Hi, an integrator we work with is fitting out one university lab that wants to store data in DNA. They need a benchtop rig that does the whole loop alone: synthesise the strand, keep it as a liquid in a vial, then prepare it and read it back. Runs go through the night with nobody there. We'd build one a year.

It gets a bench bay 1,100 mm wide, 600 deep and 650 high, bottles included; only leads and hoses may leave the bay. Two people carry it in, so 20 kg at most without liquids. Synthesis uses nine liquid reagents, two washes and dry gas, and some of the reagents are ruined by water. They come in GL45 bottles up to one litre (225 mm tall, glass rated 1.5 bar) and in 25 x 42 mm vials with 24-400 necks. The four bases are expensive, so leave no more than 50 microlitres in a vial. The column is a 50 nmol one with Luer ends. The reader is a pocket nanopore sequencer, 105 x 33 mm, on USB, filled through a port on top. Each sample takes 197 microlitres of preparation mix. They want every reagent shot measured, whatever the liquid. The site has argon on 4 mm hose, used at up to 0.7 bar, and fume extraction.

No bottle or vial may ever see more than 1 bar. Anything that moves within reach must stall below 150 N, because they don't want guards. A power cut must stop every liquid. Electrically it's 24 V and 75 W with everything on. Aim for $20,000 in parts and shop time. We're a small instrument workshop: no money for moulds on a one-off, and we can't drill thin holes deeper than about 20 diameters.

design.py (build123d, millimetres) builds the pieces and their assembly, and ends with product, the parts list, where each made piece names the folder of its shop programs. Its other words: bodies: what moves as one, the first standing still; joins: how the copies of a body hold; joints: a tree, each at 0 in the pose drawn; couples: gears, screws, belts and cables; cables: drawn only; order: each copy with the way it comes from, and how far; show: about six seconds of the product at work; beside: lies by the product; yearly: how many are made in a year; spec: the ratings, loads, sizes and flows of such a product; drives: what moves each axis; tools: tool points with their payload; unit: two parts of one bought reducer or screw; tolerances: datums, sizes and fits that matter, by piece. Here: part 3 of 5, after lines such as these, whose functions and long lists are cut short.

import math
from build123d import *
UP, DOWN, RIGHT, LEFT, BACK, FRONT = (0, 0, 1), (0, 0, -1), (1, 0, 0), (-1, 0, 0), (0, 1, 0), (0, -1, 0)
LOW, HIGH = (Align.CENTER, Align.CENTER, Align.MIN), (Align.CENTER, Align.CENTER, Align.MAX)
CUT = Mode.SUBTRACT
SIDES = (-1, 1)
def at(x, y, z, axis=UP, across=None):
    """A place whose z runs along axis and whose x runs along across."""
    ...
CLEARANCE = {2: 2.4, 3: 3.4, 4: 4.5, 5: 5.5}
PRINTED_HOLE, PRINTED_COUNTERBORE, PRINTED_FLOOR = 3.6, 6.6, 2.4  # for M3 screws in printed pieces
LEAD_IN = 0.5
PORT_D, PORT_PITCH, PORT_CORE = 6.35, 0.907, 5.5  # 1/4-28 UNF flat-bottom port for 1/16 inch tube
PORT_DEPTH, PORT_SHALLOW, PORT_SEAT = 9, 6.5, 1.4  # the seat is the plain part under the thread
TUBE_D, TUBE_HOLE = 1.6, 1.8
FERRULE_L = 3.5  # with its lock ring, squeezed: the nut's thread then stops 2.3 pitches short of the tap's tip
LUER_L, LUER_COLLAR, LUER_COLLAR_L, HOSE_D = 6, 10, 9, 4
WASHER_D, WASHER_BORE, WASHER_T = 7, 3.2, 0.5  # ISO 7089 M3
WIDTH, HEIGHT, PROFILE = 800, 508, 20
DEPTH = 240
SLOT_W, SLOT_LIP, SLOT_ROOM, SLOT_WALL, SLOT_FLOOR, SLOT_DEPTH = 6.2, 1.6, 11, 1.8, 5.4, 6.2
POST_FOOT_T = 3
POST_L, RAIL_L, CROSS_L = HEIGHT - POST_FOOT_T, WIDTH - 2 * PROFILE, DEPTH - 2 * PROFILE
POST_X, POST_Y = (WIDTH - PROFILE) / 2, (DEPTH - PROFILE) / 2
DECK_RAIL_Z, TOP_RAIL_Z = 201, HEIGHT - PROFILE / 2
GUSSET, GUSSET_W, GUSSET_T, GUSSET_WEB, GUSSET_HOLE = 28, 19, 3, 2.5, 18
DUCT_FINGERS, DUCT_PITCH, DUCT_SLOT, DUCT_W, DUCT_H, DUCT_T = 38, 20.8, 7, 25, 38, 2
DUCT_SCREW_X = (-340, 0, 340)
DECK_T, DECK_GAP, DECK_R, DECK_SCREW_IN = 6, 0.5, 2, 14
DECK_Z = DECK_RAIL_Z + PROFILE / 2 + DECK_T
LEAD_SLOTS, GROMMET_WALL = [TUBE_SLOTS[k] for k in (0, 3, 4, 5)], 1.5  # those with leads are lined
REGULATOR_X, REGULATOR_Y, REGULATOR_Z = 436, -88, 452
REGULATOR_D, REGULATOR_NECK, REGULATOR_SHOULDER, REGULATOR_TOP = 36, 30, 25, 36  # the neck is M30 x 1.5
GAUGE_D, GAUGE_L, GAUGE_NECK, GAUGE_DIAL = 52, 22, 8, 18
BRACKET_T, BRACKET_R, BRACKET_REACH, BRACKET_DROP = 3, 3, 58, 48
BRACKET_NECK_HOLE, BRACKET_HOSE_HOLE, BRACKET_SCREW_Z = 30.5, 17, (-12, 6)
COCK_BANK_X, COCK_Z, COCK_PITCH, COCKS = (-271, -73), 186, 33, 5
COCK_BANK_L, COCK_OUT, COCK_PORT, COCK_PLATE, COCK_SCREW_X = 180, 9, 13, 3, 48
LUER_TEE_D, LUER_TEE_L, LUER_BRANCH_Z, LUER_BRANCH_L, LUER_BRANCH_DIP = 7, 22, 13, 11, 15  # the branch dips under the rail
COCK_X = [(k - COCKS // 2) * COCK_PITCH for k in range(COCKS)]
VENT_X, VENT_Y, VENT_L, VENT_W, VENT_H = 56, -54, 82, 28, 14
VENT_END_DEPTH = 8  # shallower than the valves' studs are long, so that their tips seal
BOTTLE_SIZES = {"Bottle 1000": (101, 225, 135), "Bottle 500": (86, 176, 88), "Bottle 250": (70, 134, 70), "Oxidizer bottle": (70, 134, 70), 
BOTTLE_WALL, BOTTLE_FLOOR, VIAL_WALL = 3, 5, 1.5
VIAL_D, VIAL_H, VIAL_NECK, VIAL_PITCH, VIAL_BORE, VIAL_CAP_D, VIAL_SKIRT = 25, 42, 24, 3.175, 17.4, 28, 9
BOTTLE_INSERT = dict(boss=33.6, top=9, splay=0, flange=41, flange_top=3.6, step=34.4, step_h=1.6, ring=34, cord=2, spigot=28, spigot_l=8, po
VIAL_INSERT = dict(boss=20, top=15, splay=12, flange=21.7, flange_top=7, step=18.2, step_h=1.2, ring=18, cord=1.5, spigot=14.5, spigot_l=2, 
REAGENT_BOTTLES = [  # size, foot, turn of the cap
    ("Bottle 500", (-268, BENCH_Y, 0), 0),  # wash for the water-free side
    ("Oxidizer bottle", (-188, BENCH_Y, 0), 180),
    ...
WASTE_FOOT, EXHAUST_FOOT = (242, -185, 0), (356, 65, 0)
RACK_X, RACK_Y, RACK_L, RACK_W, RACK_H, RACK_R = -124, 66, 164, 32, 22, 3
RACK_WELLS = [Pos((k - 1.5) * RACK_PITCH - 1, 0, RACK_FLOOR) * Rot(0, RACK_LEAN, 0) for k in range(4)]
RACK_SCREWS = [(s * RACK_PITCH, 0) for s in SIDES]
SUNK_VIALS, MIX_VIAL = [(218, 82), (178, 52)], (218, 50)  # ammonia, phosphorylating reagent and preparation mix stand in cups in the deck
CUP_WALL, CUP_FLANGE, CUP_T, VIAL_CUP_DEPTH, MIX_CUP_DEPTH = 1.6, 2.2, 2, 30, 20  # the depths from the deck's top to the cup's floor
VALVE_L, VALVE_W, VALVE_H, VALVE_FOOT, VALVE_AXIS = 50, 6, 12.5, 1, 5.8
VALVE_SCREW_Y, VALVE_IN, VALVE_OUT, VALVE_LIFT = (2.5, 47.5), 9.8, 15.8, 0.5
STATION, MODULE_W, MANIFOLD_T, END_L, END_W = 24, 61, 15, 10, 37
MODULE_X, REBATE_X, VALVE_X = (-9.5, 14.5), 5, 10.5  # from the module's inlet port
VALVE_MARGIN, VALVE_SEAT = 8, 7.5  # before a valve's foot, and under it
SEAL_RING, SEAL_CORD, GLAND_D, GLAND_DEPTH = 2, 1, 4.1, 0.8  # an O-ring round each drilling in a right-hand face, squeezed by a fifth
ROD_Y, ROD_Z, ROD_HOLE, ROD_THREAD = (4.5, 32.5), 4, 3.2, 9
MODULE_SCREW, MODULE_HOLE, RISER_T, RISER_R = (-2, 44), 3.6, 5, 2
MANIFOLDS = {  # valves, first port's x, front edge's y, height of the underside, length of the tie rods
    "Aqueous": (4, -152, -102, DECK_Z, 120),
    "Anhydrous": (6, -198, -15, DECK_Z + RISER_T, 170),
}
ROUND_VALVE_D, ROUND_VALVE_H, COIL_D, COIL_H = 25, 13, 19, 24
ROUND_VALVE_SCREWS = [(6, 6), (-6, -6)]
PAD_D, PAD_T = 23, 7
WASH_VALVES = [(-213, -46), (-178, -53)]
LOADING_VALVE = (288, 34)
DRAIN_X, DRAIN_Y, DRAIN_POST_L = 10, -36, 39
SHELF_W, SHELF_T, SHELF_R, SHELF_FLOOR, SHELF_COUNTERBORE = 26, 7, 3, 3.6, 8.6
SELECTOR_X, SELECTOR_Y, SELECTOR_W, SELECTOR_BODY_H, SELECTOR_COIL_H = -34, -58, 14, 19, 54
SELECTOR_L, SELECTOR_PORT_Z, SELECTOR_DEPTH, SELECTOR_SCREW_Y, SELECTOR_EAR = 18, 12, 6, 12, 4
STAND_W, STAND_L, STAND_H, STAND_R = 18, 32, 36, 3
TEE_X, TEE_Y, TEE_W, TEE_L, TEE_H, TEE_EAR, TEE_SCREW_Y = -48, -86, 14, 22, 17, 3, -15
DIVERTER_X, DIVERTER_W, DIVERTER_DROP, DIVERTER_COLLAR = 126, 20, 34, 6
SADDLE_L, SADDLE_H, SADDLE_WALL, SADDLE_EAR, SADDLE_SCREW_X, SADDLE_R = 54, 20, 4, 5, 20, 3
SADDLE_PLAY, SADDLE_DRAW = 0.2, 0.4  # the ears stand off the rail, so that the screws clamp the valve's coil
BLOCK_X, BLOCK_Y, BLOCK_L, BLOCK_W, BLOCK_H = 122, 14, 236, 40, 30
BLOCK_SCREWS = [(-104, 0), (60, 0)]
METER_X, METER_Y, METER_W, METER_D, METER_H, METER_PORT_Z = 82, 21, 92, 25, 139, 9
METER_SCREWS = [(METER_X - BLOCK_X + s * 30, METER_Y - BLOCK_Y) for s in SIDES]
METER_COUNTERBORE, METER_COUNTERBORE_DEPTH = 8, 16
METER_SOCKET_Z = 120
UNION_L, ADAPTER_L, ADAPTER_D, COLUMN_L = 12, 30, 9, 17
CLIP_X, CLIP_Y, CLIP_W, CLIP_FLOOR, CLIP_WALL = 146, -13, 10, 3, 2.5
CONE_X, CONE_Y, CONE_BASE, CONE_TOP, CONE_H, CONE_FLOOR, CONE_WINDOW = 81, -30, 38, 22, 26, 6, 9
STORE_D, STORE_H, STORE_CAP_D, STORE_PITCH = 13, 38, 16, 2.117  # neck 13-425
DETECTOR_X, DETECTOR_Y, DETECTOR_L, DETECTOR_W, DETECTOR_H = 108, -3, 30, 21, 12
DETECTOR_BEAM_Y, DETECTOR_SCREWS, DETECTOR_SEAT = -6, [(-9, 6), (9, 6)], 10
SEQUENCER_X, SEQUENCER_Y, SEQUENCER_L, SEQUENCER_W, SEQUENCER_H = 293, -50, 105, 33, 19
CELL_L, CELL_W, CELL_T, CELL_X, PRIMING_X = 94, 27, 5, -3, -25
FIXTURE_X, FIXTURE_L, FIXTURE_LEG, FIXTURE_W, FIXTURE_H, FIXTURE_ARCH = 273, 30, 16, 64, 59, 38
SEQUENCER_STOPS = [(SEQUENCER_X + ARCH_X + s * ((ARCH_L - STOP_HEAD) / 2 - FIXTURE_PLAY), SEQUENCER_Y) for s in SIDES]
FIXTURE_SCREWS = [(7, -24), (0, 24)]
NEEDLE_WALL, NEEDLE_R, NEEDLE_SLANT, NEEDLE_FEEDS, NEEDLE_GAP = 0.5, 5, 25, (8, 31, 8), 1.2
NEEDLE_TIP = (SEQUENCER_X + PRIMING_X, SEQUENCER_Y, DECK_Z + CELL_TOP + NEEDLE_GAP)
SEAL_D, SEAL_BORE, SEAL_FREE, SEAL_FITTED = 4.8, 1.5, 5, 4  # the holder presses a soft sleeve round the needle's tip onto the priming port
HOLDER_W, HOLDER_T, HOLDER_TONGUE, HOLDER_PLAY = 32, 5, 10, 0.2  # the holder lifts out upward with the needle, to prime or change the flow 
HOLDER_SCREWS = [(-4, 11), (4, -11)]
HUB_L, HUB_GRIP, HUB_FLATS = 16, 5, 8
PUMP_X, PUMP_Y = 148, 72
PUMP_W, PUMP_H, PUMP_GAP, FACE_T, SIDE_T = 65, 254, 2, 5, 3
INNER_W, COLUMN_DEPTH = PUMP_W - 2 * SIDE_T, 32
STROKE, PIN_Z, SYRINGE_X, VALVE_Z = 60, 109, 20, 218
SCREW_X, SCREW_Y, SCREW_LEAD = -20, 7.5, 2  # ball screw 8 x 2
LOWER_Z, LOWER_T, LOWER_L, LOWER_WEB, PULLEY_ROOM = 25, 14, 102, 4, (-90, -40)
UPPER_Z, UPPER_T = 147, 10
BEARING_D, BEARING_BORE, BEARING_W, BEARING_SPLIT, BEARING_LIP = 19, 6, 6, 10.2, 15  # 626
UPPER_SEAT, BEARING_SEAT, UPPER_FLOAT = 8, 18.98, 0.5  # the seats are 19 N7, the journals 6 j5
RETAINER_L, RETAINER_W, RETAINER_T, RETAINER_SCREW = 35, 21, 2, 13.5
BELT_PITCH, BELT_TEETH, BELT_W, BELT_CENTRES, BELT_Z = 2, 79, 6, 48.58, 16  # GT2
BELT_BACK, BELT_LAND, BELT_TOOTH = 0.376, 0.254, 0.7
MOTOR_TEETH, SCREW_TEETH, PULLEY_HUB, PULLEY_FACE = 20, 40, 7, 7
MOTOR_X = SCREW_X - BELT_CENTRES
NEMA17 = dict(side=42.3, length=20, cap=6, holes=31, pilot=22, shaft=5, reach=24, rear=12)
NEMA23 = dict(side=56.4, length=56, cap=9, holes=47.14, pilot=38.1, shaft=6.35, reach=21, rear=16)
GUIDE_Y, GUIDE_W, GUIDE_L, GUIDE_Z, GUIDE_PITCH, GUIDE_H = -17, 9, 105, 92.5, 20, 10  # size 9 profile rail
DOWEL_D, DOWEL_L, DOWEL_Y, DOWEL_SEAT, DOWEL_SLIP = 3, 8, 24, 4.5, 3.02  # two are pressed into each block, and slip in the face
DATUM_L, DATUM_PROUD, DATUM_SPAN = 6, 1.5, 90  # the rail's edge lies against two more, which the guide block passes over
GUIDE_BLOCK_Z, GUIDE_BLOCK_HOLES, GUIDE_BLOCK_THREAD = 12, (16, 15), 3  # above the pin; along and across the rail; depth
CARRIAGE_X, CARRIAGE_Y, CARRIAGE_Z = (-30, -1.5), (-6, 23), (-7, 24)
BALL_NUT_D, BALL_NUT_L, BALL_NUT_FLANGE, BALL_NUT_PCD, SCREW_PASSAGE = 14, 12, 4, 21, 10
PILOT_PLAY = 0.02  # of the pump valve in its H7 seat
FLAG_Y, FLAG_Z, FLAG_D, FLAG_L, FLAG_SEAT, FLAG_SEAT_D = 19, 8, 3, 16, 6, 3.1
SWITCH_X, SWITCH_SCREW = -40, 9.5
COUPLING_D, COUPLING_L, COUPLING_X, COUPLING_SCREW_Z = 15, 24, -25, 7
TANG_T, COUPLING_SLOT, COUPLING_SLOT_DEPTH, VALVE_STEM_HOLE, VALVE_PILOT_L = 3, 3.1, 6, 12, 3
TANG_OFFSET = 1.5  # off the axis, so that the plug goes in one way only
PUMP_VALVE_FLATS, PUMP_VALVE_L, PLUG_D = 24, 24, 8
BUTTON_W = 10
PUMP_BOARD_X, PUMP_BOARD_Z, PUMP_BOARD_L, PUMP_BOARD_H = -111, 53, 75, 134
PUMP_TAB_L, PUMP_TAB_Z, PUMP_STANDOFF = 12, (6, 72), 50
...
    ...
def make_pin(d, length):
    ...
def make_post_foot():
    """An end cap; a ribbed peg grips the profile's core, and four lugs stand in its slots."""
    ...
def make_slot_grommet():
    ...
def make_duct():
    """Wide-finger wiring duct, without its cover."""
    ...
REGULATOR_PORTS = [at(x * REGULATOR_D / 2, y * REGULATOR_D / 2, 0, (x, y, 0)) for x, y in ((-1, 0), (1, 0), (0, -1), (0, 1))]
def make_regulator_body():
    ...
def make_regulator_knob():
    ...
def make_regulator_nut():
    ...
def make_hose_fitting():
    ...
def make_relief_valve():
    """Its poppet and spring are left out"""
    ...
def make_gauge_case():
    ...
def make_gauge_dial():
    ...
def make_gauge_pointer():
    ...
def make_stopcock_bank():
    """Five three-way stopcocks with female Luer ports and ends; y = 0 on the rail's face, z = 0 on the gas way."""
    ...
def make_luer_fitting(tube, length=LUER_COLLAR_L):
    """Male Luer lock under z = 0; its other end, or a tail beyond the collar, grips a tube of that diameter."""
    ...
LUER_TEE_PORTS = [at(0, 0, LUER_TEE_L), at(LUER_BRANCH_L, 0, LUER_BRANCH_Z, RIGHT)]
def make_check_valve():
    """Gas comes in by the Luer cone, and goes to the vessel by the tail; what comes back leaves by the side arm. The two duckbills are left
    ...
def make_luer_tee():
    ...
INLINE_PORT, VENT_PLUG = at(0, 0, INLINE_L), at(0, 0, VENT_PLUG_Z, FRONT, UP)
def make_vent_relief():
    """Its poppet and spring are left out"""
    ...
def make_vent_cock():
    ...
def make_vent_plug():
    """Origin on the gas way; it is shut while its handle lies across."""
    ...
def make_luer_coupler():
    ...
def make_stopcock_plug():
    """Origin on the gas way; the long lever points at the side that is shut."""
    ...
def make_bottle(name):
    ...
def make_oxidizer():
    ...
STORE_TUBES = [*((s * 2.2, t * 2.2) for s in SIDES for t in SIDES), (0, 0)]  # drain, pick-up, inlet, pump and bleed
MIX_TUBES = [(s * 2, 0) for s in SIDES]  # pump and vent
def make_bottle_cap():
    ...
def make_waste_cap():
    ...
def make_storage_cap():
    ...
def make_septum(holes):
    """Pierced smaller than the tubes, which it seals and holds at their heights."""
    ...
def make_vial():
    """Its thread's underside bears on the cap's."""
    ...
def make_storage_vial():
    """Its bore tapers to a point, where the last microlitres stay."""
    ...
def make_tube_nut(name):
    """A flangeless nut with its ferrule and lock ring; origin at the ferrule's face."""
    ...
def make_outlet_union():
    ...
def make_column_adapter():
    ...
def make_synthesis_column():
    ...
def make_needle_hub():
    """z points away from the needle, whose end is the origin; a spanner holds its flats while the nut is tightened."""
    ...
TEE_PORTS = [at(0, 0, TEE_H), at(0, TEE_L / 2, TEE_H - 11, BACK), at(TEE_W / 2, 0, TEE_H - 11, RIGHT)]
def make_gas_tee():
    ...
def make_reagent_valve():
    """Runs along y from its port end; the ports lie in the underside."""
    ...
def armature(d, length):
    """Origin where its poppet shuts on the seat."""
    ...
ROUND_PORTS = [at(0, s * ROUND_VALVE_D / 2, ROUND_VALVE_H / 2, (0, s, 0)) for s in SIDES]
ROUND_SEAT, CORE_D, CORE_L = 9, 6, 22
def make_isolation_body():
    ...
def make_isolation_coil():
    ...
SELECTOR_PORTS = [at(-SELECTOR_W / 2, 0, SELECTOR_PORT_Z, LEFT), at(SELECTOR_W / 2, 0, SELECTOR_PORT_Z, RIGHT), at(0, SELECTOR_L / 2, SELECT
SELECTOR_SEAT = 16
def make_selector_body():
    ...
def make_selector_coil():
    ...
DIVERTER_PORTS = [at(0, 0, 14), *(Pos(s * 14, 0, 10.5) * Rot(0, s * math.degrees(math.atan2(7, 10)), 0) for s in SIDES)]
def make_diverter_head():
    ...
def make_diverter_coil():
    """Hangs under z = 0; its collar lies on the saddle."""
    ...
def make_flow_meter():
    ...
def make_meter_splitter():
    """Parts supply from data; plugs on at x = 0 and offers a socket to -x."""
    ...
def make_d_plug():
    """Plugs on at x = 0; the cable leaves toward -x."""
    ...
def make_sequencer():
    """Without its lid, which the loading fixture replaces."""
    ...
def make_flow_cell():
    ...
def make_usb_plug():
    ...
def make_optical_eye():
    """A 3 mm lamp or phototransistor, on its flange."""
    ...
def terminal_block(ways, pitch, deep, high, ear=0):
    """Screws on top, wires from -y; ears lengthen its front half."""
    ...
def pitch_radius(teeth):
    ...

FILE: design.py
BELT_SLANT = math.asin((pitch_radius(MOTOR_TEETH) - pitch_radius(SCREW_TEETH)) / BELT_CENTRES)
BELT_RUN = BELT_CENTRES * math.cos(BELT_SLANT)
BELT_WRAP = pitch_radius(SCREW_TEETH) * (math.pi - 2 * BELT_SLANT)


def belt_point(s, out):
    """s along the belt from the top of the motor's pulley, and out from its pitch line."""
    r1, r2, a = pitch_radius(MOTOR_TEETH), pitch_radius(SCREW_TEETH), BELT_SLANT
    if s < BELT_RUN:
        return (r1 + out) * math.sin(a) + s * math.cos(a), (r1 + out) * math.cos(a) - s * math.sin(a)
    if (s := s - BELT_RUN) < BELT_WRAP:
        return BELT_CENTRES + (r2 + out) * math.sin(a + s / r2), (r2 + out) * math.cos(a + s / r2)
    if (s := s - BELT_WRAP) < BELT_RUN:
        return BELT_CENTRES + (r2 + out) * math.sin(a) - s * math.cos(a), -(r2 + out) * math.cos(a) - s * math.sin(a)
    return (r1 + out) * math.sin(a - (s - BELT_RUN) / r1), -(r1 + out) * math.cos(a - (s - BELT_RUN) / r1)


def tooth_angle(tooth, centre):
    x, y = belt_point((tooth + 0.5) * BELT_PITCH, 0)
    return math.degrees(math.atan2(y, x - centre))


def make_belt():
    flank = [(-0.62, 0), (-0.3, BELT_TOOTH), (0.3, BELT_TOOTH), (0.62, 0)]
    inside = [belt_point((k + 0.5) * BELT_PITCH + u, -BELT_LAND - depth) for k in range(BELT_TEETH) for u, depth in flank]
    a, b = belt_point(0, BELT_BACK), belt_point(BELT_RUN, BELT_BACK)
    with BuildPart() as belt:
        with BuildSketch():
            with BuildLine():
                Line(a, b)
                ThreePointArc(b, (BELT_CENTRES + pitch_radius(SCREW_TEETH) + BELT_BACK, 0), (b[0], -b[1]))
                Line((b[0], -b[1]), (a[0], -a[1]))
                ThreePointArc((a[0], -a[1]), (-pitch_radius(MOTOR_TEETH) - BELT_BACK, 0), a)
            make_face()
            Polygon(*reversed(inside), align=None, mode=CUT)
        extrude(amount=BELT_W / 2, both=True)
    return belt.part


PULLEY_SCREW_Z = -(PULLEY_FACE / 2 + 1 + PULLEY_HUB / 2)


def make_pulley(teeth, flange, hub):
    """Origin in the belt's middle; the hub lies under it, with its set screw along x."""
    r = pitch_radius(teeth) - BELT_LAND
    with BuildPart() as pulley:
        with BuildSketch():
            Circle(r)
            with PolarLocations(r - 0.15, teeth):
                Circle(0.68, mode=CUT)
        extrude(amount=PULLEY_FACE / 2, both=True)
        boss([at(0, 0, s * PULLEY_FACE / 2, (0, 0, s)) for s in SIDES], flange, 1)
        boss([at(0, 0, -PULLEY_FACE / 2 - 1, DOWN)], hub, PULLEY_HUB)
        Hole(NEMA17["shaft"] / 2)
        drilled([at(hub / 2, 0, PULLEY_SCREW_Z, RIGHT)], 3, hub / 2)
    return pulley.part


SHOULDER_Z = LOWER_Z + 2 * BEARING_W
BALL_THREAD_L = UPPER_Z + UPPER_SEAT - BEARING_W - UPPER_FLOAT - SHOULDER_Z
JOURNAL_L, DRIVE_END_L = 2 * BEARING_W + 4.5, 16


def make_ball_screw():
    """Origin at the shoulder on the thrust bearings; the drive end has a flat toward +x."""
    with BuildPart() as screw:
        Cylinder(8 / 2, BALL_THREAD_L, align=LOW)
        Cylinder(BEARING_BORE / 2, BALL_THREAD_L + UPPER_FLOAT + BEARING_W + 1, align=LOW)
        Cylinder(BEARING_BORE / 2, JOURNAL_L, align=HIGH)
        Cylinder(NEMA17["shaft"] / 2, JOURNAL_L + DRIVE_END_L, align=HIGH)
        ends = screw.edges().filter_by(GeomType.CIRCLE).sort_by(Axis.Z)
        chamfer([ends[0], ends[-1]], LEAD_IN)
        block((2, 4), (-3, 3), (-JOURNAL_L - DRIVE_END_L, -JOURNAL_L - 6), CUT)
    return screw.part


def make_ball_nut():
    """Origin on the flange's seat; the body hangs under it."""
    with BuildPart() as nut:
        with BuildSketch():
            Circle(27 / 2)
            Rectangle(18, 27, mode=Mode.INTERSECT)
            with Locations(*BALL_NUT_HOLES):
                Circle(CLEARANCE[3] / 2, mode=CUT)
        extrude(amount=BALL_NUT_FLANGE)
        Cylinder(BALL_NUT_D / 2, BALL_NUT_L, align=HIGH)
        Hole(8 / 2)
    return nut.part


def guide_section(play):
    with BuildSketch(Plane.YZ) as section:
        Rectangle(GUIDE_W + 2 * play, 6.5 + play, align=(Align.CENTER, Align.MIN))
        with Locations((-4.7 - play, 4.5), (4.7 + play, 4.5)):
            Rectangle(2, 1.6 - 2 * play, mode=CUT)
    return section.sketch


def make_guide_rail():
    holes = [at(z - GUIDE_Z, 0, 6.5) for _, z in GUIDE_HOLES]
    with BuildPart() as rail:
        extrude(guide_section(0), amount=GUIDE_L / 2, both=True)
        drilled(holes, 3.5, 6.5)
        drilled(holes, 6, 3.5)
    return rail.part


def make_guide_block():
    with BuildPart() as carriage:
        block((-19.95, 19.95), (-10, 10), (2, GUIDE_H))
        extrude(guide_section(0.04), amount=20, both=True, mode=CUT)
        drilled([at(s * GUIDE_BLOCK_HOLES[0] / 2, t * GUIDE_BLOCK_HOLES[1] / 2, GUIDE_H) for s in SIDES for t in SIDES], 3, GUIDE_BLOCK_THREAD)
    return carriage.part


def make_end_switch():
    """An optical fork; it lies on z = 0, and its gap opens toward +x."""
    gap = INNER_W / 2 - FLAG_Y
    with BuildPart() as switch:
        block((-4, 4), (-12.5, 12.5), (0, 3))
        block((-6, 6), (-3.5, 3.5), (0, gap + 6))
        block((-2, 6), (-3.5, 3.5), (gap - 2.5, gap + 2.5), CUT)
        drilled([at(0, s * SWITCH_SCREW, 3) for s in SIDES], 3.2, 3)
    return switch.part


# the pump valve's ports, 120 degrees apart: syringe, storage vial, preparation mix; its x is the pump's
PUMP_PORTS = [Rot(a, 0, 0) * at(SYRINGE_X - FACE_T, 0, -PUMP_VALVE_FLATS / 2, DOWN) for a in (0, -120, 120)]


def make_pump_valve():
    with BuildPart() as valve:
        with BuildSketch(Plane.YZ):
            RegularPolygon(PUMP_VALVE_FLATS / 2, 6, major_radius=False)
            with Locations(*PUMP_VALVE_HOLES):
                Circle(CLEARANCE[3] / 2, mode=CUT)
        extrude(amount=PUMP_VALVE_L)
        drilled([at(PUMP_VALVE_L, y, z, RIGHT) for y, z in PUMP_VALVE_HOLES], 5.8, 3)
        boss([at(0, 0, 0, LEFT)], VALVE_STEM_HOLE - PILOT_PLAY, VALVE_PILOT_L)  # its pilot
        chamfer(rims(valve, (VALVE_STEM_HOLE - PILOT_PLAY) / 2).sort_by(Axis.X)[0], LEAD_IN)
        drilled([at(-VALVE_PILOT_L, 0, 0, LEFT)], PLUG_D + 0.04, VALVE_PILOT_L + PUMP_VALVE_L - 3)
        ported(PUMP_PORTS, PORT_SHALLOW)
        drilled(PUMP_PORTS, 1.5, PUMP_VALVE_FLATS / 2)
    return valve.part


def make_pump_plug():
    """Its bent passage joins two neighbouring ports."""
    tang = COUPLING_X + COUPLING_L - COUPLING_SLOT_DEPTH + 1 - FACE_T
    with BuildPart() as plug:
        boss([at(tang, 0, 0, RIGHT)], PLUG_D, PUMP_VALVE_L - 3 - tang)
        boss([at(tang, 0, 0, RIGHT)], VALVE_STEM_HOLE - 0.6, -tang - VALVE_PILOT_L - 0.5)
        for s in SIDES:
            block((tang, -FACE_T), (s * TANG_T / 2 - TANG_OFFSET, s * PLUG_D), (-PLUG_D, PLUG_D), CUT)
        drilled(PUMP_PORTS[:2], 1.5, PUMP_VALVE_FLATS / 2 + 0.4)
    return plug.part


BARREL_L, SYRINGE_BORE = VALVE_Z - PUMP_VALVE_FLATS / 2 - PIN_Z - 7, 3.25  # 500 microlitres in the stroke


def make_syringe_hub():
    """The steel end that screws into the valve, under z = 0."""
    with BuildPart() as hub:
        Cylinder(4.2, 13, align=HIGH)
        ribs(8.4, 12, -8, 0, 0.6)
        Cylinder(2.5, PORT_SHALLOW, align=LOW)
        Cylinder(PORT_D / 2, PORT_SHALLOW - FERRULE_L, align=LOW)
        Hole(0.5)
    return hub.part


def make_syringe_barrel():
    return ring(7, SYRINGE_BORE, BARREL_L - 13)


def make_syringe_plunger():
    """Origin in the eye of its button."""
    with BuildPart() as plunger:
        Box(BUTTON_W, 8, 11)
        chamfer(plunger.edges().filter_by(Axis.X), 1.5)
        Cylinder(SYRINGE_BORE / 2 - 0.02, BARREL_L + 7 - 14, align=LOW)
        drilled([at(BUTTON_W / 2, 0, 0, RIGHT)], 3.2, BUTTON_W)
    return plunger.part


# ================================================================ Where each copy stands
def each(parents, *children):
    return [parent * child for parent in parents for child in children]


def lifted(places, by):
    return [place * Pos(0, 0, by) for place in places]


def phase(degrees):
    return (math.cos(math.radians(degrees)), math.sin(math.radians(degrees)), 0)


LONG_RAILS = [(-POST_Y, DECK_RAIL_Z), (POST_Y, DECK_RAIL_Z), (POST_Y, TOP_RAIL_Z)]
CROSS_RAILS = [(s * POST_X, z) for z in (DECK_RAIL_Z, TOP_RAIL_Z) for s in SIDES]
GUSSETS = [at(s * RAIL_L / 2, y, z - PROFILE / 2, DOWN, (-s, 0, 0)) for y, z in LONG_RAILS for s in SIDES]
GUSSETS += [at(x, s * CROSS_L / 2, z - PROFILE / 2, DOWN, (0, -s, 0)) for x, z in CROSS_RAILS for s in SIDES]
# seats on the profiles' faces: z out of the face, x along the slot
GUSSET_SEATS = each(GUSSETS, Pos(GUSSET_HOLE, 0, 0), at(0, 0, GUSSET_HOLE, RIGHT, UP))
DECK_SEATS = level(DECK_SCREWS, DECK_Z - DECK_T)
DUCT_SEATS = [at(x, POST_Y, HEIGHT) for x in DUCT_SCREW_X]
BRACKET_SEATS = [at(WIDTH / 2, -POST_Y, REGULATOR_Z + z, RIGHT, UP) for z in BRACKET_SCREW_Z]
COCK_SEATS = [at(x + s * COCK_SCREW_X, -DEPTH / 2, DECK_RAIL_Z, FRONT) for x in COCK_BANK_X for s in SIDES]
SADDLE = at(DIVERTER_X, -DEPTH / 2, DECK_RAIL_Z, FRONT)
SADDLE_SEATS = [SADDLE * Pos(s * SADDLE_SCREW_X, 0, 0) for s in SIDES]
SPLITTER, USB_HUB, STOP_BOX = at(*SPLITTER_AT, DOWN), at(*HUB_AT, DOWN), at(*STOP_BOX_AT, FRONT, UP)
EAR_SEATS = each([SPLITTER], *[at(x, y, 0, UP, BACK) for x, y in SPLITTER_EARS]) + each([USB_HUB], *level(HUB_EARS, 0)) + each([STOP_BOX], *level(STOP_EARS, 0))

REGULATOR = Pos(REGULATOR_X, REGULATOR_Y, REGULATOR_Z)
GAUGE = REGULATOR * REGULATOR_PORTS[2]
DIAL = GAUGE * Pos(0, 0, GAUGE_NECK + GAUGE_DIAL)
COCKS_AT = [at(bank + x, -DEPTH / 2 - COCK_OUT, COCK_Z, FRONT) for bank in COCK_BANK_X for x in COCK_X]

COCK_PORTS = [at(cock.position.X, cock.position.Y, COCK_Z - COCK_PORT, DOWN) for cock in COCKS_AT]
BANK_ENDS = [at(x + s * COCK_BANK_L / 2, -DEPTH / 2 - COCK_OUT, COCK_Z, (s, 0, 0)) for x in COCK_BANK_X for s in SIDES]
LUER_TEE = BANK_ENDS[3] * Rot(0, 0, -LUER_BRANCH_DIP)

# the ten stopcocks, dry gas and phosphorylating reagent; each side arm points away from the front, but the last one to the right
CHECK_VALVES = [port * Rot(0, 0, 180) for port in COCK_PORTS] + [LUER_TEE * port * Rot(0, 0, turn) for port, turn in zip(LUER_TEE_PORTS, (-90, 0))]
VENT = Pos(VENT_X, VENT_Y, DECK_Z - DECK_T)
VENT_AT = {way: each([VENT], *ports) for way, ports in VENT_PORTS.items()}
VENT_RELIEF, VENT_COCK = lifted(each([VENT], *VENT_ENDS), PORT_DEPTH - VENT_END_DEPTH)
VENT_OUTLETS, VENT_WASHERS = each([VENT_RELIEF, VENT_COCK], INLINE_PORT), each([VENT], *VENT_SEATS)
EXHAUST = Pos(*EXHAUST_FOOT) * at(0, 0, LUER_COLLAR / 2, LEFT)

BOTTLE_RIMS = [Pos(*foot) * Pos(0, 0, BOTTLE_SIZES[name][1]) * Rot(0, 0, turn) for name, foot, turn in REAGENT_BOTTLES]
WASTE_RIM = Pos(*WASTE_FOOT) * Pos(0, 0, BOTTLE_SIZES["Bottle 1000"][1])
RACK = Pos(RACK_X, RACK_Y, DECK_Z)
VIALS = each([RACK], *RACK_WELLS) + level(SUNK_VIALS, DECK_Z - VIAL_CUP_DEPTH)
MIX = Pos(*MIX_VIAL, DECK_Z - MIX_CUP_DEPTH)
VIAL_RIMS = [place * Rot(0, 0, 180) for place in lifted(VIALS, VIAL_H)]
# the ports of each cap: gas, then liquid
BOTTLE_PORTS = [each([rim], *insert_ports(BOTTLE_INSERT)) for rim in BOTTLE_RIMS]
VIAL_PORTS = [each([rim], *insert_ports(VIAL_INSERT)) for rim in VIAL_RIMS]

MANIFOLD_AT = {name: Pos(x, y, z) for name, (_, x, y, z, _) in MANIFOLDS.items()}
STACKS = {name: each([MANIFOLD_AT[name]], *level(stations(valves), 0)) for name, (valves, *_) in MANIFOLDS.items()}
END_BLOCKS = {name: [MANIFOLD_AT[name] * Pos(x - s * END_L / 2, 0, 0) for s, x in zip(SIDES, stack_span(valves))] for name, (valves, *_) in MANIFOLDS.items()}
MODULES = STACKS["Aqueous"] + STACKS["Anhydrous"]
INLET_BLOCKS, OUTLET_BLOCKS = map(list, zip(*END_BLOCKS.values()))
REAGENT_VALVES = each(MODULES, Pos(VALVE_X, VALVE_MARGIN, VALVE_SEAT))
INLETS = {name: each(stack, MODULE_PORT) for name, stack in STACKS.items()}
ENDS = {name: each(blocks, END_PORT) for name, blocks in END_BLOCKS.items()}
WASHERS = {name: each(stack, Pos(*MODULE_SCREW, MANIFOLD_T)) for name, stack in STACKS.items()}
ROD_WASHERS = each(INLET_BLOCKS, *END_RODS[LEFT])
SHELF = Pos(DRAIN_X, DRAIN_Y, DECK_Z + DRAIN_POST_L) * Rot(0, 0, 90)
PADS = [*level(WASH_VALVES, DECK_Z), SHELF * Pos(0, 0, SHELF_T), at(*LOADING_VALVE, DECK_Z)]
ROUND_VALVES = lifted(PADS, PAD_T)
VALVE_PORTS = [each([valve], *ROUND_PORTS) for valve in ROUND_VALVES]
SELECTOR = Pos(SELECTOR_X, SELECTOR_Y, DECK_Z + STAND_H)
TEE = Pos(TEE_X, TEE_Y, DECK_Z)
DIVERTER = Pos(DIVERTER_X, -DEPTH / 2 - DIVERTER_W / 2, DECK_RAIL_Z + SADDLE_H / 2 + DIVERTER_COLLAR)
SELECTOR_AT, TEE_AT, DIVERTER_AT = each([SELECTOR], *SELECTOR_PORTS), each([TEE], *TEE_PORTS), each([DIVERTER], *DIVERTER_PORTS)

BLOCK = Pos(BLOCK_X, BLOCK_Y, DECK_Z)
METER = Pos(METER_X, METER_Y, DECK_Z + BLOCK_H)
OUTLET = METER * at(METER_W / 2, 0, METER_PORT_Z, RIGHT)
COLUMN_END = OUTLET * Pos(0, 0, UNION_L + ADAPTER_L + COLUMN_L)
METER_SOCKET = METER * Pos(-METER_W / 2 - 2, 0, METER_SOCKET_Z)
CLIP = Pos(CLIP_X, CLIP_Y, DECK_Z + BLOCK_H)
STORE = Pos(CONE_X, CONE_Y, DECK_Z + CONE_FLOOR)
DETECTOR = Pos(DETECTOR_X, DETECTOR_Y, DECK_Z + BLOCK_H)
EYES = [DETECTOR * eye * Pos(0, 0, 3 - DETECTOR_SEAT) * Rot(180, 0, 0) for eye in DETECTOR_EYES]
SEQUENCER = Pos(SEQUENCER_X, SEQUENCER_Y, DECK_Z)
FIXTURE = Pos(FIXTURE_X, SEQUENCER_Y, DECK_Z)
NEEDLE = Pos(Vector(NEEDLE_TIP) - needle_path()[-1])
HUB = NEEDLE * Rot(0, NEEDLE_SLANT - 90, 0)
HUB_PORT = HUB * Pos(0, 0, HUB_L - HUB_GRIP)
TRAYS = [Pos(board["x"], board["y"], DECK_Z) for board in (DRIVER, CONTROLLER)]
BOARDS = [place * Pos(0, 0, board["seat"]) for place, board in zip(TRAYS, (DRIVER, CONTROLLER))]

PUMP = Pos(PUMP_X, PUMP_Y, DECK_Z)
SCREW_PHASE, MOTOR_PHASE = phase(tooth_angle(34, BELT_CENTRES)), phase(tooth_angle(BELT_TEETH - 5, 0))  # a groove under a tooth of the belt
CARRIAGE = PUMP * Pos(0, 0, PIN_Z)
BEARINGS = [PUMP * Pos(SCREW_X, SCREW_Y, z) for z in (LOWER_Z + BEARING_W, LOWER_Z, UPPER_Z + UPPER_SEAT - BEARING_W)]
PLUNGER_MOTOR = PUMP * at(MOTOR_X, SCREW_Y, LOWER_Z + LOWER_T, DOWN, LEFT)
VALVE_MOTOR = PUMP * at(-COLUMN_DEPTH, 0, VALVE_Z, RIGHT, DOWN)
PULLEYS = [PUMP * at(MOTOR_X, SCREW_Y, BELT_Z, DOWN, MOTOR_PHASE), PUMP * at(SCREW_X, SCREW_Y, BELT_Z, UP, SCREW_PHASE)]
COUPLING = PUMP * at(COUPLING_X, 0, VALVE_Z, RIGHT, UP)
GUIDE = PUMP * at(0, GUIDE_Y, GUIDE_Z, LEFT, UP)
SWITCHES = [PUMP * at(SWITCH_X, INNER_W / 2, z, FRONT) for z in SWITCH_Z]
PUMP_BOARD = PUMP * at(PUMP_BOARD_X, INNER_W / 2 - PUMP_STANDOFF, PUMP_BOARD_Z, FRONT)
EDGE_CONNECTOR = PUMP_BOARD * Pos(*EDGE_AT, BOARD_T) * Rot(0, 0, -90)
PUMP_VALVE = PUMP * Pos(FACE_T, 0, VALVE_Z)
PUMP_VALVE_AT = each([PUMP_VALVE], *PUMP_PORTS)
SYRINGE = PUMP * Pos(SYRINGE_X, 0, VALVE_Z - PUMP_VALVE_FLATS / 2)
UNDER_DECK = DECK_Z - DECK_T
HOST_PLUG = Pos(*HOST_PLUG_FOOT) * Pos(0, 0, 7.5) * Rot(0, 0, HOST_PLUG_TURN) * Rot(90, 0, 180)
LOOP_TIE, SUPPLY_TIE = at(*LOOP_TIE_AT, (-1, 0, -1), (1, 0, -1)), at(*SUPPLY_TIE_AT, BACK)

# each tube nut: its port's mouth and depth
NUT_PORTS = {
    "Red nut": [*((p, PORT_DEPTH) for name in MANIFOLDS for p in INLETS[name]), (HUB_PORT, PORT_DEPTH),
                *((p, PORT_SHALLOW) for p in (VALVE_PORTS[1][0], TEE_AT[0], DIVERTER_AT[0])), *((p, SELECTOR_DEPTH) for p in SELECTOR_AT[:2])],
    "Blue nut": [*((ports[1], PORT_DEPTH) for ports in BOTTLE_PORTS + VIAL_PORTS), (VALVE_PORTS[0][0], PORT_SHALLOW)],
    "Beige nut": [*((p, PORT_DEPTH) for name in MANIFOLDS for p in ENDS[name]),
                  *((p, PORT_SHALLOW) for p in (*VALVE_PORTS[2], *DIVERTER_AT[1:], *PUMP_VALVE_AT[1:])), (SELECTOR_AT[2], SELECTOR_DEPTH)],
    "Black nut": [*((p, PORT_DEPTH) for p in [ports[0] for ports in BOTTLE_PORTS + VIAL_PORTS] + VENT_AT[FRONT] + VENT_AT[BACK]),
                  *((p, PORT_SHALLOW) for p in (VALVE_PORTS[0][1], VALVE_PORTS[1][1], *VALVE_PORTS[3], *TEE_AT[1:], *VENT_OUTLETS))],
}

POSTS = [Pos(s * POST_X, t * POST_Y, POST_FOOT_T) for s in SIDES for t in SIDES]
PLACES = {
    "Post": POSTS,
    "Post foot": POSTS,
    "Long rail": [at(-RAIL_L / 2, y, z, RIGHT) for y, z in LONG_RAILS],
    "Cross rail": [at(x, -CROSS_L / 2, z, BACK) for x, z in CROSS_RAILS],
    "Gusset": GUSSETS,
    "Hammer nut": lifted(GUSSET_SEATS + DECK_SEATS + DUCT_SEATS + BRACKET_SEATS + COCK_SEATS + SADDLE_SEATS + EAR_SEATS, -SLOT_LIP),
    "Gusset screw": lifted(GUSSET_SEATS, GUSSET_T),
    "Deck screw": lifted(DECK_SEATS, DECK_T),
    "Duct screw": lifted(DUCT_SEATS, DUCT_T),
    "Bracket screw": lifted(BRACKET_SEATS, BRACKET_T),
    "Rail screw": lifted(COCK_SEATS, COCK_PLATE) + lifted(EAR_SEATS, EAR_T),
    "Saddle screw": lifted(SADDLE_SEATS, SADDLE_DRAW + SADDLE_EAR),
    **{f"{name} deck": [Pos(deck_middle(k), 0, UNDER_DECK)] for k, name in enumerate(("Control", "Synthesis", "Storage", "Sequencing"))},
    "Slot grommet": level(LEAD_SLOTS, UNDER_DECK),
    "Cable duct": [Pos(0, POST_Y, HEIGHT)],
    "Regulator bracket": [Pos(WIDTH / 2, REGULATOR_Y, REGULATOR_Z)],
    "Regulator body": [REGULATOR],
    "Regulator knob": lifted([REGULATOR], REGULATOR_TOP),
    "Regulator nut": lifted([REGULATOR], REGULATOR_SHOULDER + BRACKET_T),
    "Hose fitting": each([REGULATOR], *REGULATOR_PORTS[:2]),
    "Relief valve": each([REGULATOR], *REGULATOR_PORTS[3:]),
    "Gauge case": [GAUGE],
    "Gauge dial": [DIAL],
    "Gauge pointer": [DIAL],
    "Stopcock bank": [Pos(x, -DEPTH / 2, COCK_Z) for x in COCK_BANK_X],
    "Stopcock plug": COCKS_AT,
    "Luer fitting": [COLUMN_END],
    "Luer hose fitting": [BANK_ENDS[0], EXHAUST],
    "Luer coupler": BANK_ENDS[1:2],
    "Luer tee": [LUER_TEE],
    "Check valve": CHECK_VALVES,
    "Vent block": [VENT],
    "Vent relief valve": [VENT_RELIEF],
    "Vent cock": [VENT_COCK],
    "Vent cock plug": [VENT_COCK * VENT_PLUG],
    **{size: [Pos(*foot) for name, foot, _ in REAGENT_BOTTLES if name == size] for size in BOTTLE_SIZES},
    "Waste bottle": [Pos(*WASTE_FOOT)],
    "Waste cap": [WASTE_RIM],
    "Oxidizer": [Pos(*REAGENT_BOTTLES[1][1]) * Pos(0, 0, BOTTLE_FLOOR)],
    "Bottle insert": BOTTLE_RIMS,
    "Bottle O-ring": lifted(BOTTLE_RIMS, BOTTLE_INSERT["step_h"] / 2),
    "Bottle cap": BOTTLE_RIMS,
    "Vial rack": [RACK],
    "Vial": VIALS,
    "Vial insert": VIAL_RIMS,
    "Vial O-ring": lifted(VIAL_RIMS, VIAL_INSERT["step_h"] / 2),
    "Vial cap": lifted(VIALS, VIAL_H),
    "Vial cup": level(SUNK_VIALS, DECK_Z),
    "Mix cup": level([MIX_VIAL], DECK_Z),
    "Mix vial": [MIX],
    "Mix septum": lifted([MIX], STORE_H),
    "Mix cap": lifted([MIX], STORE_H),
    "Holder screw": level([*shifted(RACK_X, RACK_Y, RACK_SCREWS), (CONE_X, CONE_Y)], DECK_Z + PRINTED_FLOOR)
    + each([DETECTOR], *level(DETECTOR_SCREWS, PRINTED_FLOOR)) + [TEE * Pos(0, TEE_SCREW_Y, TEE_EAR)],
    **{name: [port * Pos(0, 0, -depth) for port, depth in ports] for name, ports in NUT_PORTS.items()},
    "Manifold riser": lifted([MANIFOLD_AT["Anhydrous"]], -RISER_T),
    "Manifold module": MODULES,
    "Inlet block": INLET_BLOCKS,
    "Outlet block": OUTLET_BLOCKS,
    "Manifold O-ring": lifted(each(MODULES, *MODULE_GLANDS) + each(INLET_BLOCKS, *END_GALLERY[RIGHT]), -GLAND_DEPTH / 2),
    **{f"{name} tie rod": lifted(each(END_BLOCKS[name][1:], *END_RODS[LEFT]), length - ROD_THREAD) for name, (*_, length) in MANIFOLDS.items()},
    "Tie nut": lifted(ROD_WASHERS, WASHER_T),
    "Manifold washer": WASHERS["Aqueous"] + WASHERS["Anhydrous"] + VENT_WASHERS + ROD_WASHERS,
    "Manifold screw": lifted(WASHERS["Aqueous"] + VENT_WASHERS, WASHER_T),
    "Long manifold screw": lifted(WASHERS["Anhydrous"], WASHER_T),
    "Reagent valve": REAGENT_VALVES,
    "Reagent armature": each(REAGENT_VALVES, at(0, 13, VALVE_AXIS, BACK)),
    "Valve screw": each(REAGENT_VALVES, *[Pos(0, y, VALVE_FOOT) for y in VALVE_SCREW_Y]),
    "Valve pad": PADS,
    "Isolation body": ROUND_VALVES,
    "Isolation coil": lifted(ROUND_VALVES, ROUND_VALVE_H),
    "Isolation armature": lifted(ROUND_VALVES, ROUND_SEAT),
    "Pad screw": level(WASH_SCREWS, UNDER_DECK, DOWN) + each([SHELF], *level(ROUND_VALVE_SCREWS, 0, DOWN)) + level(LOADING_SCREWS, UNDER_DECK, DOWN),
    "Drain post": [Pos(DRAIN_X, DRAIN_Y, DECK_Z)],
    "Column post": [Pos(CLIP_X, CLIP_Y, DECK_Z)],
    "Valve shelf": [SHELF],
    "Column clip": [CLIP],
    "Under-deck screw": level(SUPPORT_SCREWS + FOOT_SCREWS, UNDER_DECK, DOWN),
    "Post top screw": [SHELF * Pos(0, 0, SHELF_FLOOR), CLIP * Pos(0, 0, CLIP_FLOOR)],
    "Selector stand": lifted([SELECTOR], -STAND_H),
    "Selector body": [SELECTOR],
    "Selector coil": lifted([SELECTOR], SELECTOR_BODY_H),
    "Selector armature": lifted([SELECTOR], SELECTOR_SEAT),
    "Stand screw": level(STAND_SCREWS, DECK_Z + STAND_H + SELECTOR_EAR),
    "Gas tee": [TEE],
    "Diverter saddle": lifted([SADDLE], SADDLE_DRAW),
    "Diverter head": [DIVERTER],
    "Diverter coil": [DIVERTER],
    "Diverter armature": [DIVERTER * at(0, 0, 2, DOWN)],
    "Meter block": [BLOCK],
    "Flow meter": [METER],
    "Meter screw": each([BLOCK], *level(METER_SCREWS, METER_COUNTERBORE_DEPTH, DOWN)),
    "Block screw": level(shifted(BLOCK_X, BLOCK_Y, BLOCK_SCREWS), UNDER_DECK, DOWN),
    "Meter splitter": [METER_SOCKET],
    "Meter plug": [METER_SOCKET * Pos(-32, 0, 0)],
    "Outlet union": [OUTLET],
    "Column adapter": lifted([OUTLET], UNION_L),
    "Synthesis column": lifted([OUTLET], UNION_L + ADAPTER_L),
    "Vial cone": lifted([STORE], -CONE_FLOOR),
    "Storage vial": [STORE],
    "Storage septum": lifted([STORE], STORE_H),
    "Storage cap": lifted([STORE], STORE_H),
    "Bubble detector": [DETECTOR],
    "Detector lamp": EYES[:1],
    "Detector phototransistor": EYES[1:],
    "Stop screw": level(SEQUENCER_STOPS, DECK_Z),
    "Sequencer": [SEQUENCER],
    "Flow cell": [SEQUENCER * Pos(CELL_X, 0, SEQUENCER_H)],
    "Sequencer plug": [SEQUENCER * Pos(-SEQUENCER_L / 2, 0, 11)],
    "Loading fixture": [FIXTURE],
    "Fixture insert": each([FIXTURE], *level(FIXTURE_SCREWS, 0, DOWN), *level(HOLDER_SCREWS, FIXTURE_H - HOLDER_T)),
    "Needle holder": [FIXTURE],
    "Needle holder screw": each([FIXTURE], *level(HOLDER_SCREWS, FIXTURE_H)),
    "Fixture screw": each([FIXTURE], *level(FIXTURE_SCREWS, -DECK_T, DOWN)),
    "Loading needle": [NEEDLE],
    "Needle hub": [HUB],
    "Needle seal": lifted([Pos(*NEEDLE_TIP)], (SEAL_FITTED - SEAL_FREE) / 2 - NEEDLE_GAP),
    "Valve board tray": TRAYS[:1],
    "Controller tray": TRAYS[1:],
    "Valve board": BOARDS[:1],
    "Controller board": BOARDS[1:],
    **{name: [BOARDS[0] * Pos(0, y, BOARD_T)] for name, (y, _) in TERMINAL_ROWS.items()},
    "Valve board screw": level(TRAY_SCREWS[0], DECK_Z + DRIVER["seat"] + BOARD_T),
    "Controller screw": level(TRAY_SCREWS[1], DECK_Z + CONTROLLER["seat"] + BOARD_T),
    **{name: [PUMP] for name in ("Pump face", "Lower plate", "Upper plate", "Valve housing")},
    "Pump cover": [PUMP * at(0, -INNER_W / 2, 0, FRONT)],
    "Pump side plate": [PUMP * at(0, PUMP_W / 2, 0, FRONT)],
    "Face screw": [PUMP * at(FACE_T - FACE_COUNTERBORE_DEPTH, y, z, RIGHT) for y, z in FACE_HOLES],
    "Face dowel": [PUMP * at(-DOWEL_L / 2, y, z, RIGHT) for y, z in DOWEL_HOLES],
    "Datum pin": [PUMP * at(-DATUM_PROUD, y, z, RIGHT) for y, z in DATUM_HOLES],
    "Side screw": lifted(each([PUMP], *(p for places in SIDE_TAPS.values() for p in places)), SIDE_T),
    "Pump foot": each([PUMP], *FOOT_PLACES),
    "Bearing outer ring": BEARINGS,
    "Bearing inner ring": BEARINGS,
    "Bearing retainer": [PUMP * at(SCREW_X, SCREW_Y, LOWER_Z, DOWN)],
    "Retainer screw": lifted(each([PUMP], *RETAINER_PLACES), RETAINER_T),
    "Ball screw": [PUMP * at(SCREW_X, SCREW_Y, SHOULDER_Z, UP, SCREW_PHASE)],
    "Ball nut": [CARRIAGE * Pos(SCREW_X, SCREW_Y, CARRIAGE_Z[1])],
    "Lock nut": [PUMP * at(SCREW_X, SCREW_Y, LOWER_Z, DOWN)],
    "Motor pulley": PULLEYS[:1],
    "Screw pulley": PULLEYS[1:],
    "Pulley set screw": each(PULLEYS, at(8, 0, PULLEY_SCREW_Z, RIGHT)),
    "Belt": [PUMP * Pos(MOTOR_X, SCREW_Y, BELT_Z)],
    "Plunger motor": [PLUNGER_MOTOR],
    "Plunger motor shaft": [PUMP * at(MOTOR_X, SCREW_Y, LOWER_Z + LOWER_T, DOWN, MOTOR_PHASE)],
    "Plunger encoder": lifted([PLUNGER_MOTOR], -NEMA17["length"]),
    "Plunger motor screw": each([PUMP], *level(MOTOR_HOLES, LOWER_Z + LOWER_T - LOWER_WEB, DOWN)),
    "Guide rail": [GUIDE],
    "Guide block": [CARRIAGE * at(0, GUIDE_Y, GUIDE_BLOCK_Z, LEFT, UP)],
    "Guide screw": [GUIDE * Pos(z - GUIDE_Z, 0, 3) for _, z in GUIDE_HOLES],
    "Carriage": [CARRIAGE],
    "Wing screw": each([CARRIAGE], *WING_HOLES),
    "Ball nut screw": lifted(each([CARRIAGE], *BALL_NUT_TAPS), BALL_NUT_FLANGE),
    "Flag pin": lifted([CARRIAGE * FLAG_HOLE], -FLAG_SEAT),
    "Plunger pin": [CARRIAGE * PIN_HOLE],
    "Thumb screw": [CARRIAGE * at(SYRINGE_X + BUTTON_W / 2, 0, 0, RIGHT)],
    "End switch": SWITCHES,
    "Switch screw": each(SWITCHES, *[Pos(0, s * SWITCH_SCREW, 3) for s in SIDES]),
    "Valve motor": [VALVE_MOTOR],
    "Valve motor shaft": [VALVE_MOTOR * Rot(0, 0, 180)],
    "Valve encoder": lifted([VALVE_MOTOR], -NEMA23["length"]),
    "Valve motor screw": lifted(each([PUMP], *VALVE_MOTOR_TAPS), 5),
    "Valve coupling": [COUPLING],
    "Coupling set screw": [COUPLING * at(NEMA23["shaft"] / 2 - 0.5 + 4, 0, COUPLING_SCREW_Z, RIGHT)],
    "Pump valve": [PUMP_VALVE],
    "Pump valve plug": [PUMP_VALVE],
    "Pump valve screw": [PUMP_VALVE * at(PUMP_VALVE_L - 3, y, z, RIGHT) for y, z in PUMP_VALVE_HOLES],
    "Syringe hub": [SYRINGE],
    "Syringe barrel": lifted([SYRINGE], -BARREL_L),
    "Syringe plunger": [CARRIAGE * Pos(SYRINGE_X, 0, 0)],
    "Board standoff": [PUMP_BOARD * Pos(u, v, -PUMP_STANDOFF) for u, v in PUMP_BOARD_HOLES],
    "Standoff screw": [PUMP * at(x, PUMP_W / 2, z, BACK) for x, z in STANDOFF_HOLES],
    "Pump board": [PUMP_BOARD],
    "Pump board screw": [PUMP_BOARD * Pos(u, v, BOARD_T) for u, v in PUMP_BOARD_HOLES],
    "Pump connector": [EDGE_CONNECTOR],
    "Power adapter": [Pos(*ADAPTER_FOOT)],
    "Mains plug": [Pos(*MAINS_PLUG_FOOT)],
    "Host plug": [HOST_PLUG],
    "Host adapter": [HOST_PLUG],
    "Uplink plug": [Pos(*UPLINK_FOOT) * at(0, 0, 4.5, UP, BACK)],
    "Supply connector": [SPLITTER],
    "Stop box": [STOP_BOX],
    "Stop button": lifted([STOP_BOX], STOP_BOX_SIZE[2]),
    "USB hub": [USB_HUB],
    "Serial adapter": [at(*SERIAL_AT, LEFT, UP)],
    "Green tie": [Pos(*TIE_AT)],
    "Loop tie": [LOOP_TIE],
    "Supply tie": [SUPPLY_TIE],
}


def copies(piece, shape):
    return [place * shape for place in PLACES[piece]]


SCREWS = {
    "Gusset screw": "ISO7380 M5x8", "Deck screw": "ISO7380 M5x10", "Duct screw": "ISO7380 M5x6", "Bracket screw": "ISO7380 M5x8", "Rail screw": "ISO7380 M5x8",
    "Saddle screw": "ISO7380 M5x10", "Needle holder screw": "ISO7380 M3x10",
    "Holder screw": "ISO4762 M3x8", "Manifold screw": "ISO4762 M3x20", "Long manifold screw": "ISO4762 M3x25", "Valve screw": "ISO4762 M2x6", "Pad screw": "ISO4762 M3x20",
    "Under-deck screw": "ISO4762 M4x12", "Post top screw": "ISO7380 M4x10", "Stand screw": "ISO4762 M3x45", "Meter screw": "ISO4762 M4x20", "Block screw": "ISO4762 M5x12",
    "Stop screw": "ISO4762 M2x6", "Fixture screw": "ISO4762 M3x10", "Valve board screw": "ISO4762 M3x16", "Controller screw": "ISO4762 M3x20",
    "Face screw": "ISO7380 M3x8", "Side screw": "ISO7380 M3x8", "Retainer screw": "ISO7380 M3x8", "Pump board screw": "ISO7380 M3x8", "Standoff screw": "ISO7380 M3x8", "Switch screw": "ISO7380 M3x6",
    "Plunger motor screw": "ISO4762 M3x8", "Guide screw": "ISO4762 M3x8", "Wing screw": "ISO4762 M3x10", "Ball nut screw": "ISO4762 M3x10",
    "Valve motor screw": "ISO4762 M4x12", "Pump valve screw": "ISO4762 M3x25", "Pulley set screw": "ISO4026 M3x6", "Coupling set screw": "ISO4026 M4x4",
}


def screws(piece):
    return copies(piece, make_screw(SCREWS[piece]))


if __name__ == "__main__":
    assembly = Compound(children=[
        *copies("Post", make_post()),  # Post
        *copies("Post foot", make_post_foot()),  # Post foot
        *copies("Long rail", make_long_rail()),  # Long rail
        *copies("Cross rail", make_cross_rail()),  # Cross rail
        *copies("Gusset", make_gusset()),  # Gusset
        *copies("Hammer nut", make_hammer_nut()),  # Hammer nut
        *screws("Gusset screw"),  # Gusset screw

        *screws("Deck screw"),  # Deck screw
        *screws("Duct screw"),  # Duct screw
        *screws("Bracket screw"),  # Bracket screw
        *screws("Rail screw"),  # Rail screw
        *screws("Saddle screw"),  # Saddle screw
        *copies("Control deck", make_control_deck()),  # Control deck
        *copies("Synthesis deck", make_synthesis_deck()),  # Synthesis deck
        *copies("Storage deck", make_storage_deck()),  # Storage deck
        *copies("Sequencing deck", make_sequencing_deck()),  # Sequencing deck
        *copies("Slot grommet", make_slot_grommet()),  # Slot grommet
        *copies("Cable duct", make_duct()),  # Cable duct
        *copies("Regulator bracket", make_regulator_bracket()),  # Regulator bracket
        *copies("Regulator body", make_regulator_body()),  # Regulator body
        *copies("Regulator knob", make_regulator_knob()),  # Regulator knob
        *copies("Regulator nut", make_regulator_nut()),  # Regulator nut
        *copies("Hose fitting", make_hose_fitting()),  # Hose fitting
        *copies("Relief valve", make_relief_valve()),  # Relief valve
        *copies("Gauge case", make_gauge_case()),  # Gauge case
        *copies("Gauge dial", make_gauge_dial()),  # Gauge dial
        *copies("Gauge pointer", make_gauge_pointer()),  # Gauge pointer
        *copies("Stopcock bank", make_stopcock_bank()),  # Stopcock bank
        *copies("Stopcock plug", make_stopcock_plug()),  # Stopcock plug
        *copies("Luer fitting", make_luer_fitting(TUBE_D)),  # Luer fitting
        *copies("Luer hose fitting", make_luer_fitting(HOSE_D)),  # Luer hose fitting
        *copies("Luer coupler", make_luer_coupler()),  # Luer coupler
        *copies("Luer tee", make_luer_tee()),  # Luer tee
        *copies("Check valve", make_check_valve()),  # Check valve
        *copies("Vent block", make_vent_block()),  # Vent block
        *copies("Vent relief valve", make_vent_relief()),  # Vent relief valve
        *copies("Vent cock", make_vent_cock()),  # Vent cock
        *copies("Vent cock plug", make_vent_plug()),  # Vent cock plug
        *copies("Bottle 1000", make_bottle("Bottle 1000")),  # Bottle 1000
        *copies("Bottle 500", make_bottle("Bottle 500")),  # Bottle 500
        *copies("Bottle 250", make_bottle("Bottle 250")),  # Bottle 250
        *copies("Oxidizer bottle", make_bottle("Oxidizer bottle")),  # Oxidizer bottle
        *copies("Bottle 50", make_bottle("Bottle 50")),  # Bottle 50
        *copies("Waste bottle", make_bottle("Bottle 1000")),  # Waste bottle
        *copies("Waste cap", make_waste_cap()),  # Waste cap
        *copies("Oxidizer", make_oxidizer()),  # Oxidizer
        *copies("Bottle insert", make_bottle_insert()),  # Bottle insert
        *copies("Bottle O-ring", make_o_ring(BOTTLE_INSERT["ring"], BOTTLE_INSERT["cord"])),  # Bottle O-ring
        *copies("Bottle cap", make_bottle_cap()),  # Bottle cap
        *copies("Vial rack", make_vial_rack()),  # Vial rack
        *copies("Vial", make_vial()),  # Vial
        *copies("Vial insert", make_vial_insert()),  # Vial insert
        *copies("Vial O-ring", make_o_ring(VIAL_INSERT["ring"], VIAL_INSERT["cord"])),  # Vial O-ring
        *copies("Vial cap", make_vial_cap()),  # Vial cap
        *copies("Vial cup", make_vial_cup()),  # Vial cup
        *copies("Mix cup", make_mix_cup()),  # Mix cup
        *copies("Mix vial", make_storage_vial()),  # Mix vial
        *copies("Mix septum", make_septum(MIX_TUBES)),  # Mix septum
        *copies("Mix cap", make_storage_cap()),  # Mix cap
        *screws("Holder screw"),  # Holder screw
        *copies("Red nut", make_tube_nut("Red nut")),  # Red nut
        *copies("Blue nut", make_tube_nut("Blue nut")),  # Blue nut
        *copies("Beige nut", make_tube_nut("Beige nut")),  # Beige nut
        *copies("Black nut", make_tube_nut("Black nut")),  # Black nut
        *copies("Manifold riser", make_manifold_riser()),  # Manifold riser
        *copies("Manifold module", make_manifold_module()),  # Manifold module
        *copies("Inlet block", make_inlet_block()),  # Inlet block
        *copies("Outlet block", make_outlet_block()),  # Outlet block
        *copies("Manifold O-ring", make_o_ring(SEAL_RING, SEAL_CORD)),  # Manifold O-ring
        *copies("Aqueous tie rod", make_tie_rod(MANIFOLDS["Aqueous"][-1])),  # Aqueous tie rod
        *copies("Anhydrous tie rod", make_tie_rod(MANIFOLDS["Anhydrous"][-1])),  # Anhydrous tie rod
        *copies("Tie nut", make_tie_nut()),  # Tie nut
        *copies("Manifold washer", ring(WASHER_D, WASHER_BORE, WASHER_T)),  # Manifold washer
        *screws("Manifold screw"),  # Manifold screw
        *screws("Long manifold screw"),  # Long manifold screw
        *copies("Reagent valve", make_reagent_valve()),  # Reagent valve
        *copies("Reagent armature", armature(3, 32)),  # Reagent armature
        *screws("Valve screw"),  # Valve screw
        *copies("Valve pad", make_valve_pad()),  # Valve pad
        *copies("Isolation body", make_isolation_body()),  # Isolation body
        *copies("Isolation coil", make_isolation_coil()),  # Isolation coil
        *copies("Isolation armature", armature(CORE_D, CORE_L)),  # Isolation armature
        *screws("Pad screw"),  # Pad screw
        *copies("Drain post", make_drain_post()),  # Drain post
        *copies("Column post", make_column_post()),  # Column post
        *copies("Valve shelf", make_valve_shelf()),  # Valve shelf
        *copies("Column clip", make_column_clip()),  # Column clip
        *screws("Under-deck screw"),  # Under-deck screw
        *screws("Post top screw"),  # Post top screw
        *copies("Selector stand", make_selector_stand()),  # Selector stand
        *copies("Selector body", make_selector_body()),  # Selector body
        *copies("Selector coil", make_selector_coil()),  # Selector coil
        *copies("Selector armature", armature(CORE_D, CORE_L)),  # Selector armature
        *screws("Stand screw"),  # Stand screw
        *copies("Gas tee", make_gas_tee()),  # Gas tee
        *copies("Diverter saddle", make_diverter_saddle()),  # Diverter saddle
        *copies("Diverter head", make_diverter_head()),  # Diverter head
        *copies("Diverter coil", make_diverter_coil()),  # Diverter coil
        *copies("Diverter armature", armature(CORE_D, CORE_L)),  # Diverter armature
        *copies("Meter block", make_meter_block()),  # Meter block
        *copies("Flow meter", make_flow_meter()),  # Flow meter
        *screws("Meter screw"),  # Meter screw
        *screws("Block screw"),  # Block screw
        *copies("Meter splitter", make_meter_splitter()),  # Meter splitter
        *copies("Meter plug", make_d_plug()),  # Meter plug
        *copies("Outlet union", make_outlet_union()),  # Outlet union
        *copies("Column adapter", make_column_adapter()),  # Column adapter
        *copies("Synthesis column", make_synthesis_column()),  # Synthesis column
        *copies("Vial cone", make_vial_cone()),  # Vial cone
        *copies("Storage vial", make_storage_vial()),  # Storage vial
        *copies("Storage cap", make_storage_cap()),  # Storage cap
        *copies("Storage septum", make_septum(STORE_TUBES)),  # Storage septum
        *copies("Bubble detector", make_bubble_detector()),  # Bubble detector
        *copies("Detector lamp", make_optical_eye()),  # Detector lamp
        *copies("Detector phototransistor", make_optical_eye()),  # Detector phototransistor
        *copies("Sequencer", make_sequencer()),  # Sequencer
        *copies("Flow cell", make_flow_cell()),  # Flow cell
        *copies("Sequencer plug", make_usb_plug()),  # Sequencer plug
        *copies("Loading fixture", make_loading_fixture()),  # Loading fixture
        *copies("Fixture insert", make_heat_insert()),  # Fixture insert
        *screws("Fixture screw"),  # Fixture screw
        *copies("Needle holder", make_needle_holder()),  # Needle holder
        *screws("Needle holder screw"),  # Needle holder screw
        *copies("Loading needle", make_loading_needle()),  # Loading needle
        *copies("Needle hub", make_needle_hub()),  # Needle hub
        *copies("Needle seal", ring(SEAL_D, SEAL_BORE, SEAL_FREE)),  # Needle seal
        *screws("Stop screw"),  # Stop screw
        *copies("Valve board tray", make_valve_board_tray()),  # Valve board tray
        *copies("Controller tray", make_controller_tray()),  # Controller tray
        *copies("Valve board", make_valve_board()),  # Valve board
        *copies("Controller board", make_controller_board()),  # Controller board
        *copies("Low terminal block", terminal_block(TERMINAL_WAYS, TERMINAL_PITCH, TERMINAL_DEEP, TERMINAL_ROWS["Low terminal block"][1])),  # Low terminal block
        *copies("High terminal block", terminal_block(TERMINAL_WAYS, TERMINAL_PITCH, TERMINAL_DEEP, TERMINAL_ROWS["High terminal block"][1])),  # High terminal block
        *screws("Valve board screw"),  # Valve board screw
        *screws("Controller screw"),  # Controller screw
        *copies("Pump face", make_pump_face()),  # Pump face
        *copies("Lower plate", make_lower_plate()),  # Lower plate
        *copies("Upper plate", make_upper_plate()),  # Upper plate
        *copies("Valve housing", make_valve_housing()),  # Valve housing
        *copies("Pump cover", make_pump_cover()),  # Pump cover
        *copies("Pump side plate", make_pump_side_plate()),  # Pump side plate
        *screws("Face screw"),  # Face screw
        *copies("Face dowel", make_pin(DOWEL_D, DOWEL_L)),  # Face dowel
        *copies("Datum pin", make_pin(DOWEL_D, DATUM_L)),  # Datum pin
        *screws("Side screw"),  # Side screw
        *copies("Pump foot", make_standoff(4, 7, LOWER_Z, 8)),  # Pump foot
        *copies("Bearing outer ring", ring(BEARING_D, BEARING_SPLIT, BEARING_W)),  # Bearing outer ring
        *copies("Bearing inner ring", ring(BEARING_SPLIT, BEARING_BORE, BEARING_W)),  # Bearing inner ring
        *copies("Bearing retainer", make_bearing_retainer()),  # Bearing retainer
        *screws("Retainer screw"),  # Retainer screw
        *copies("Ball screw", make_ball_screw()),  # Ball screw
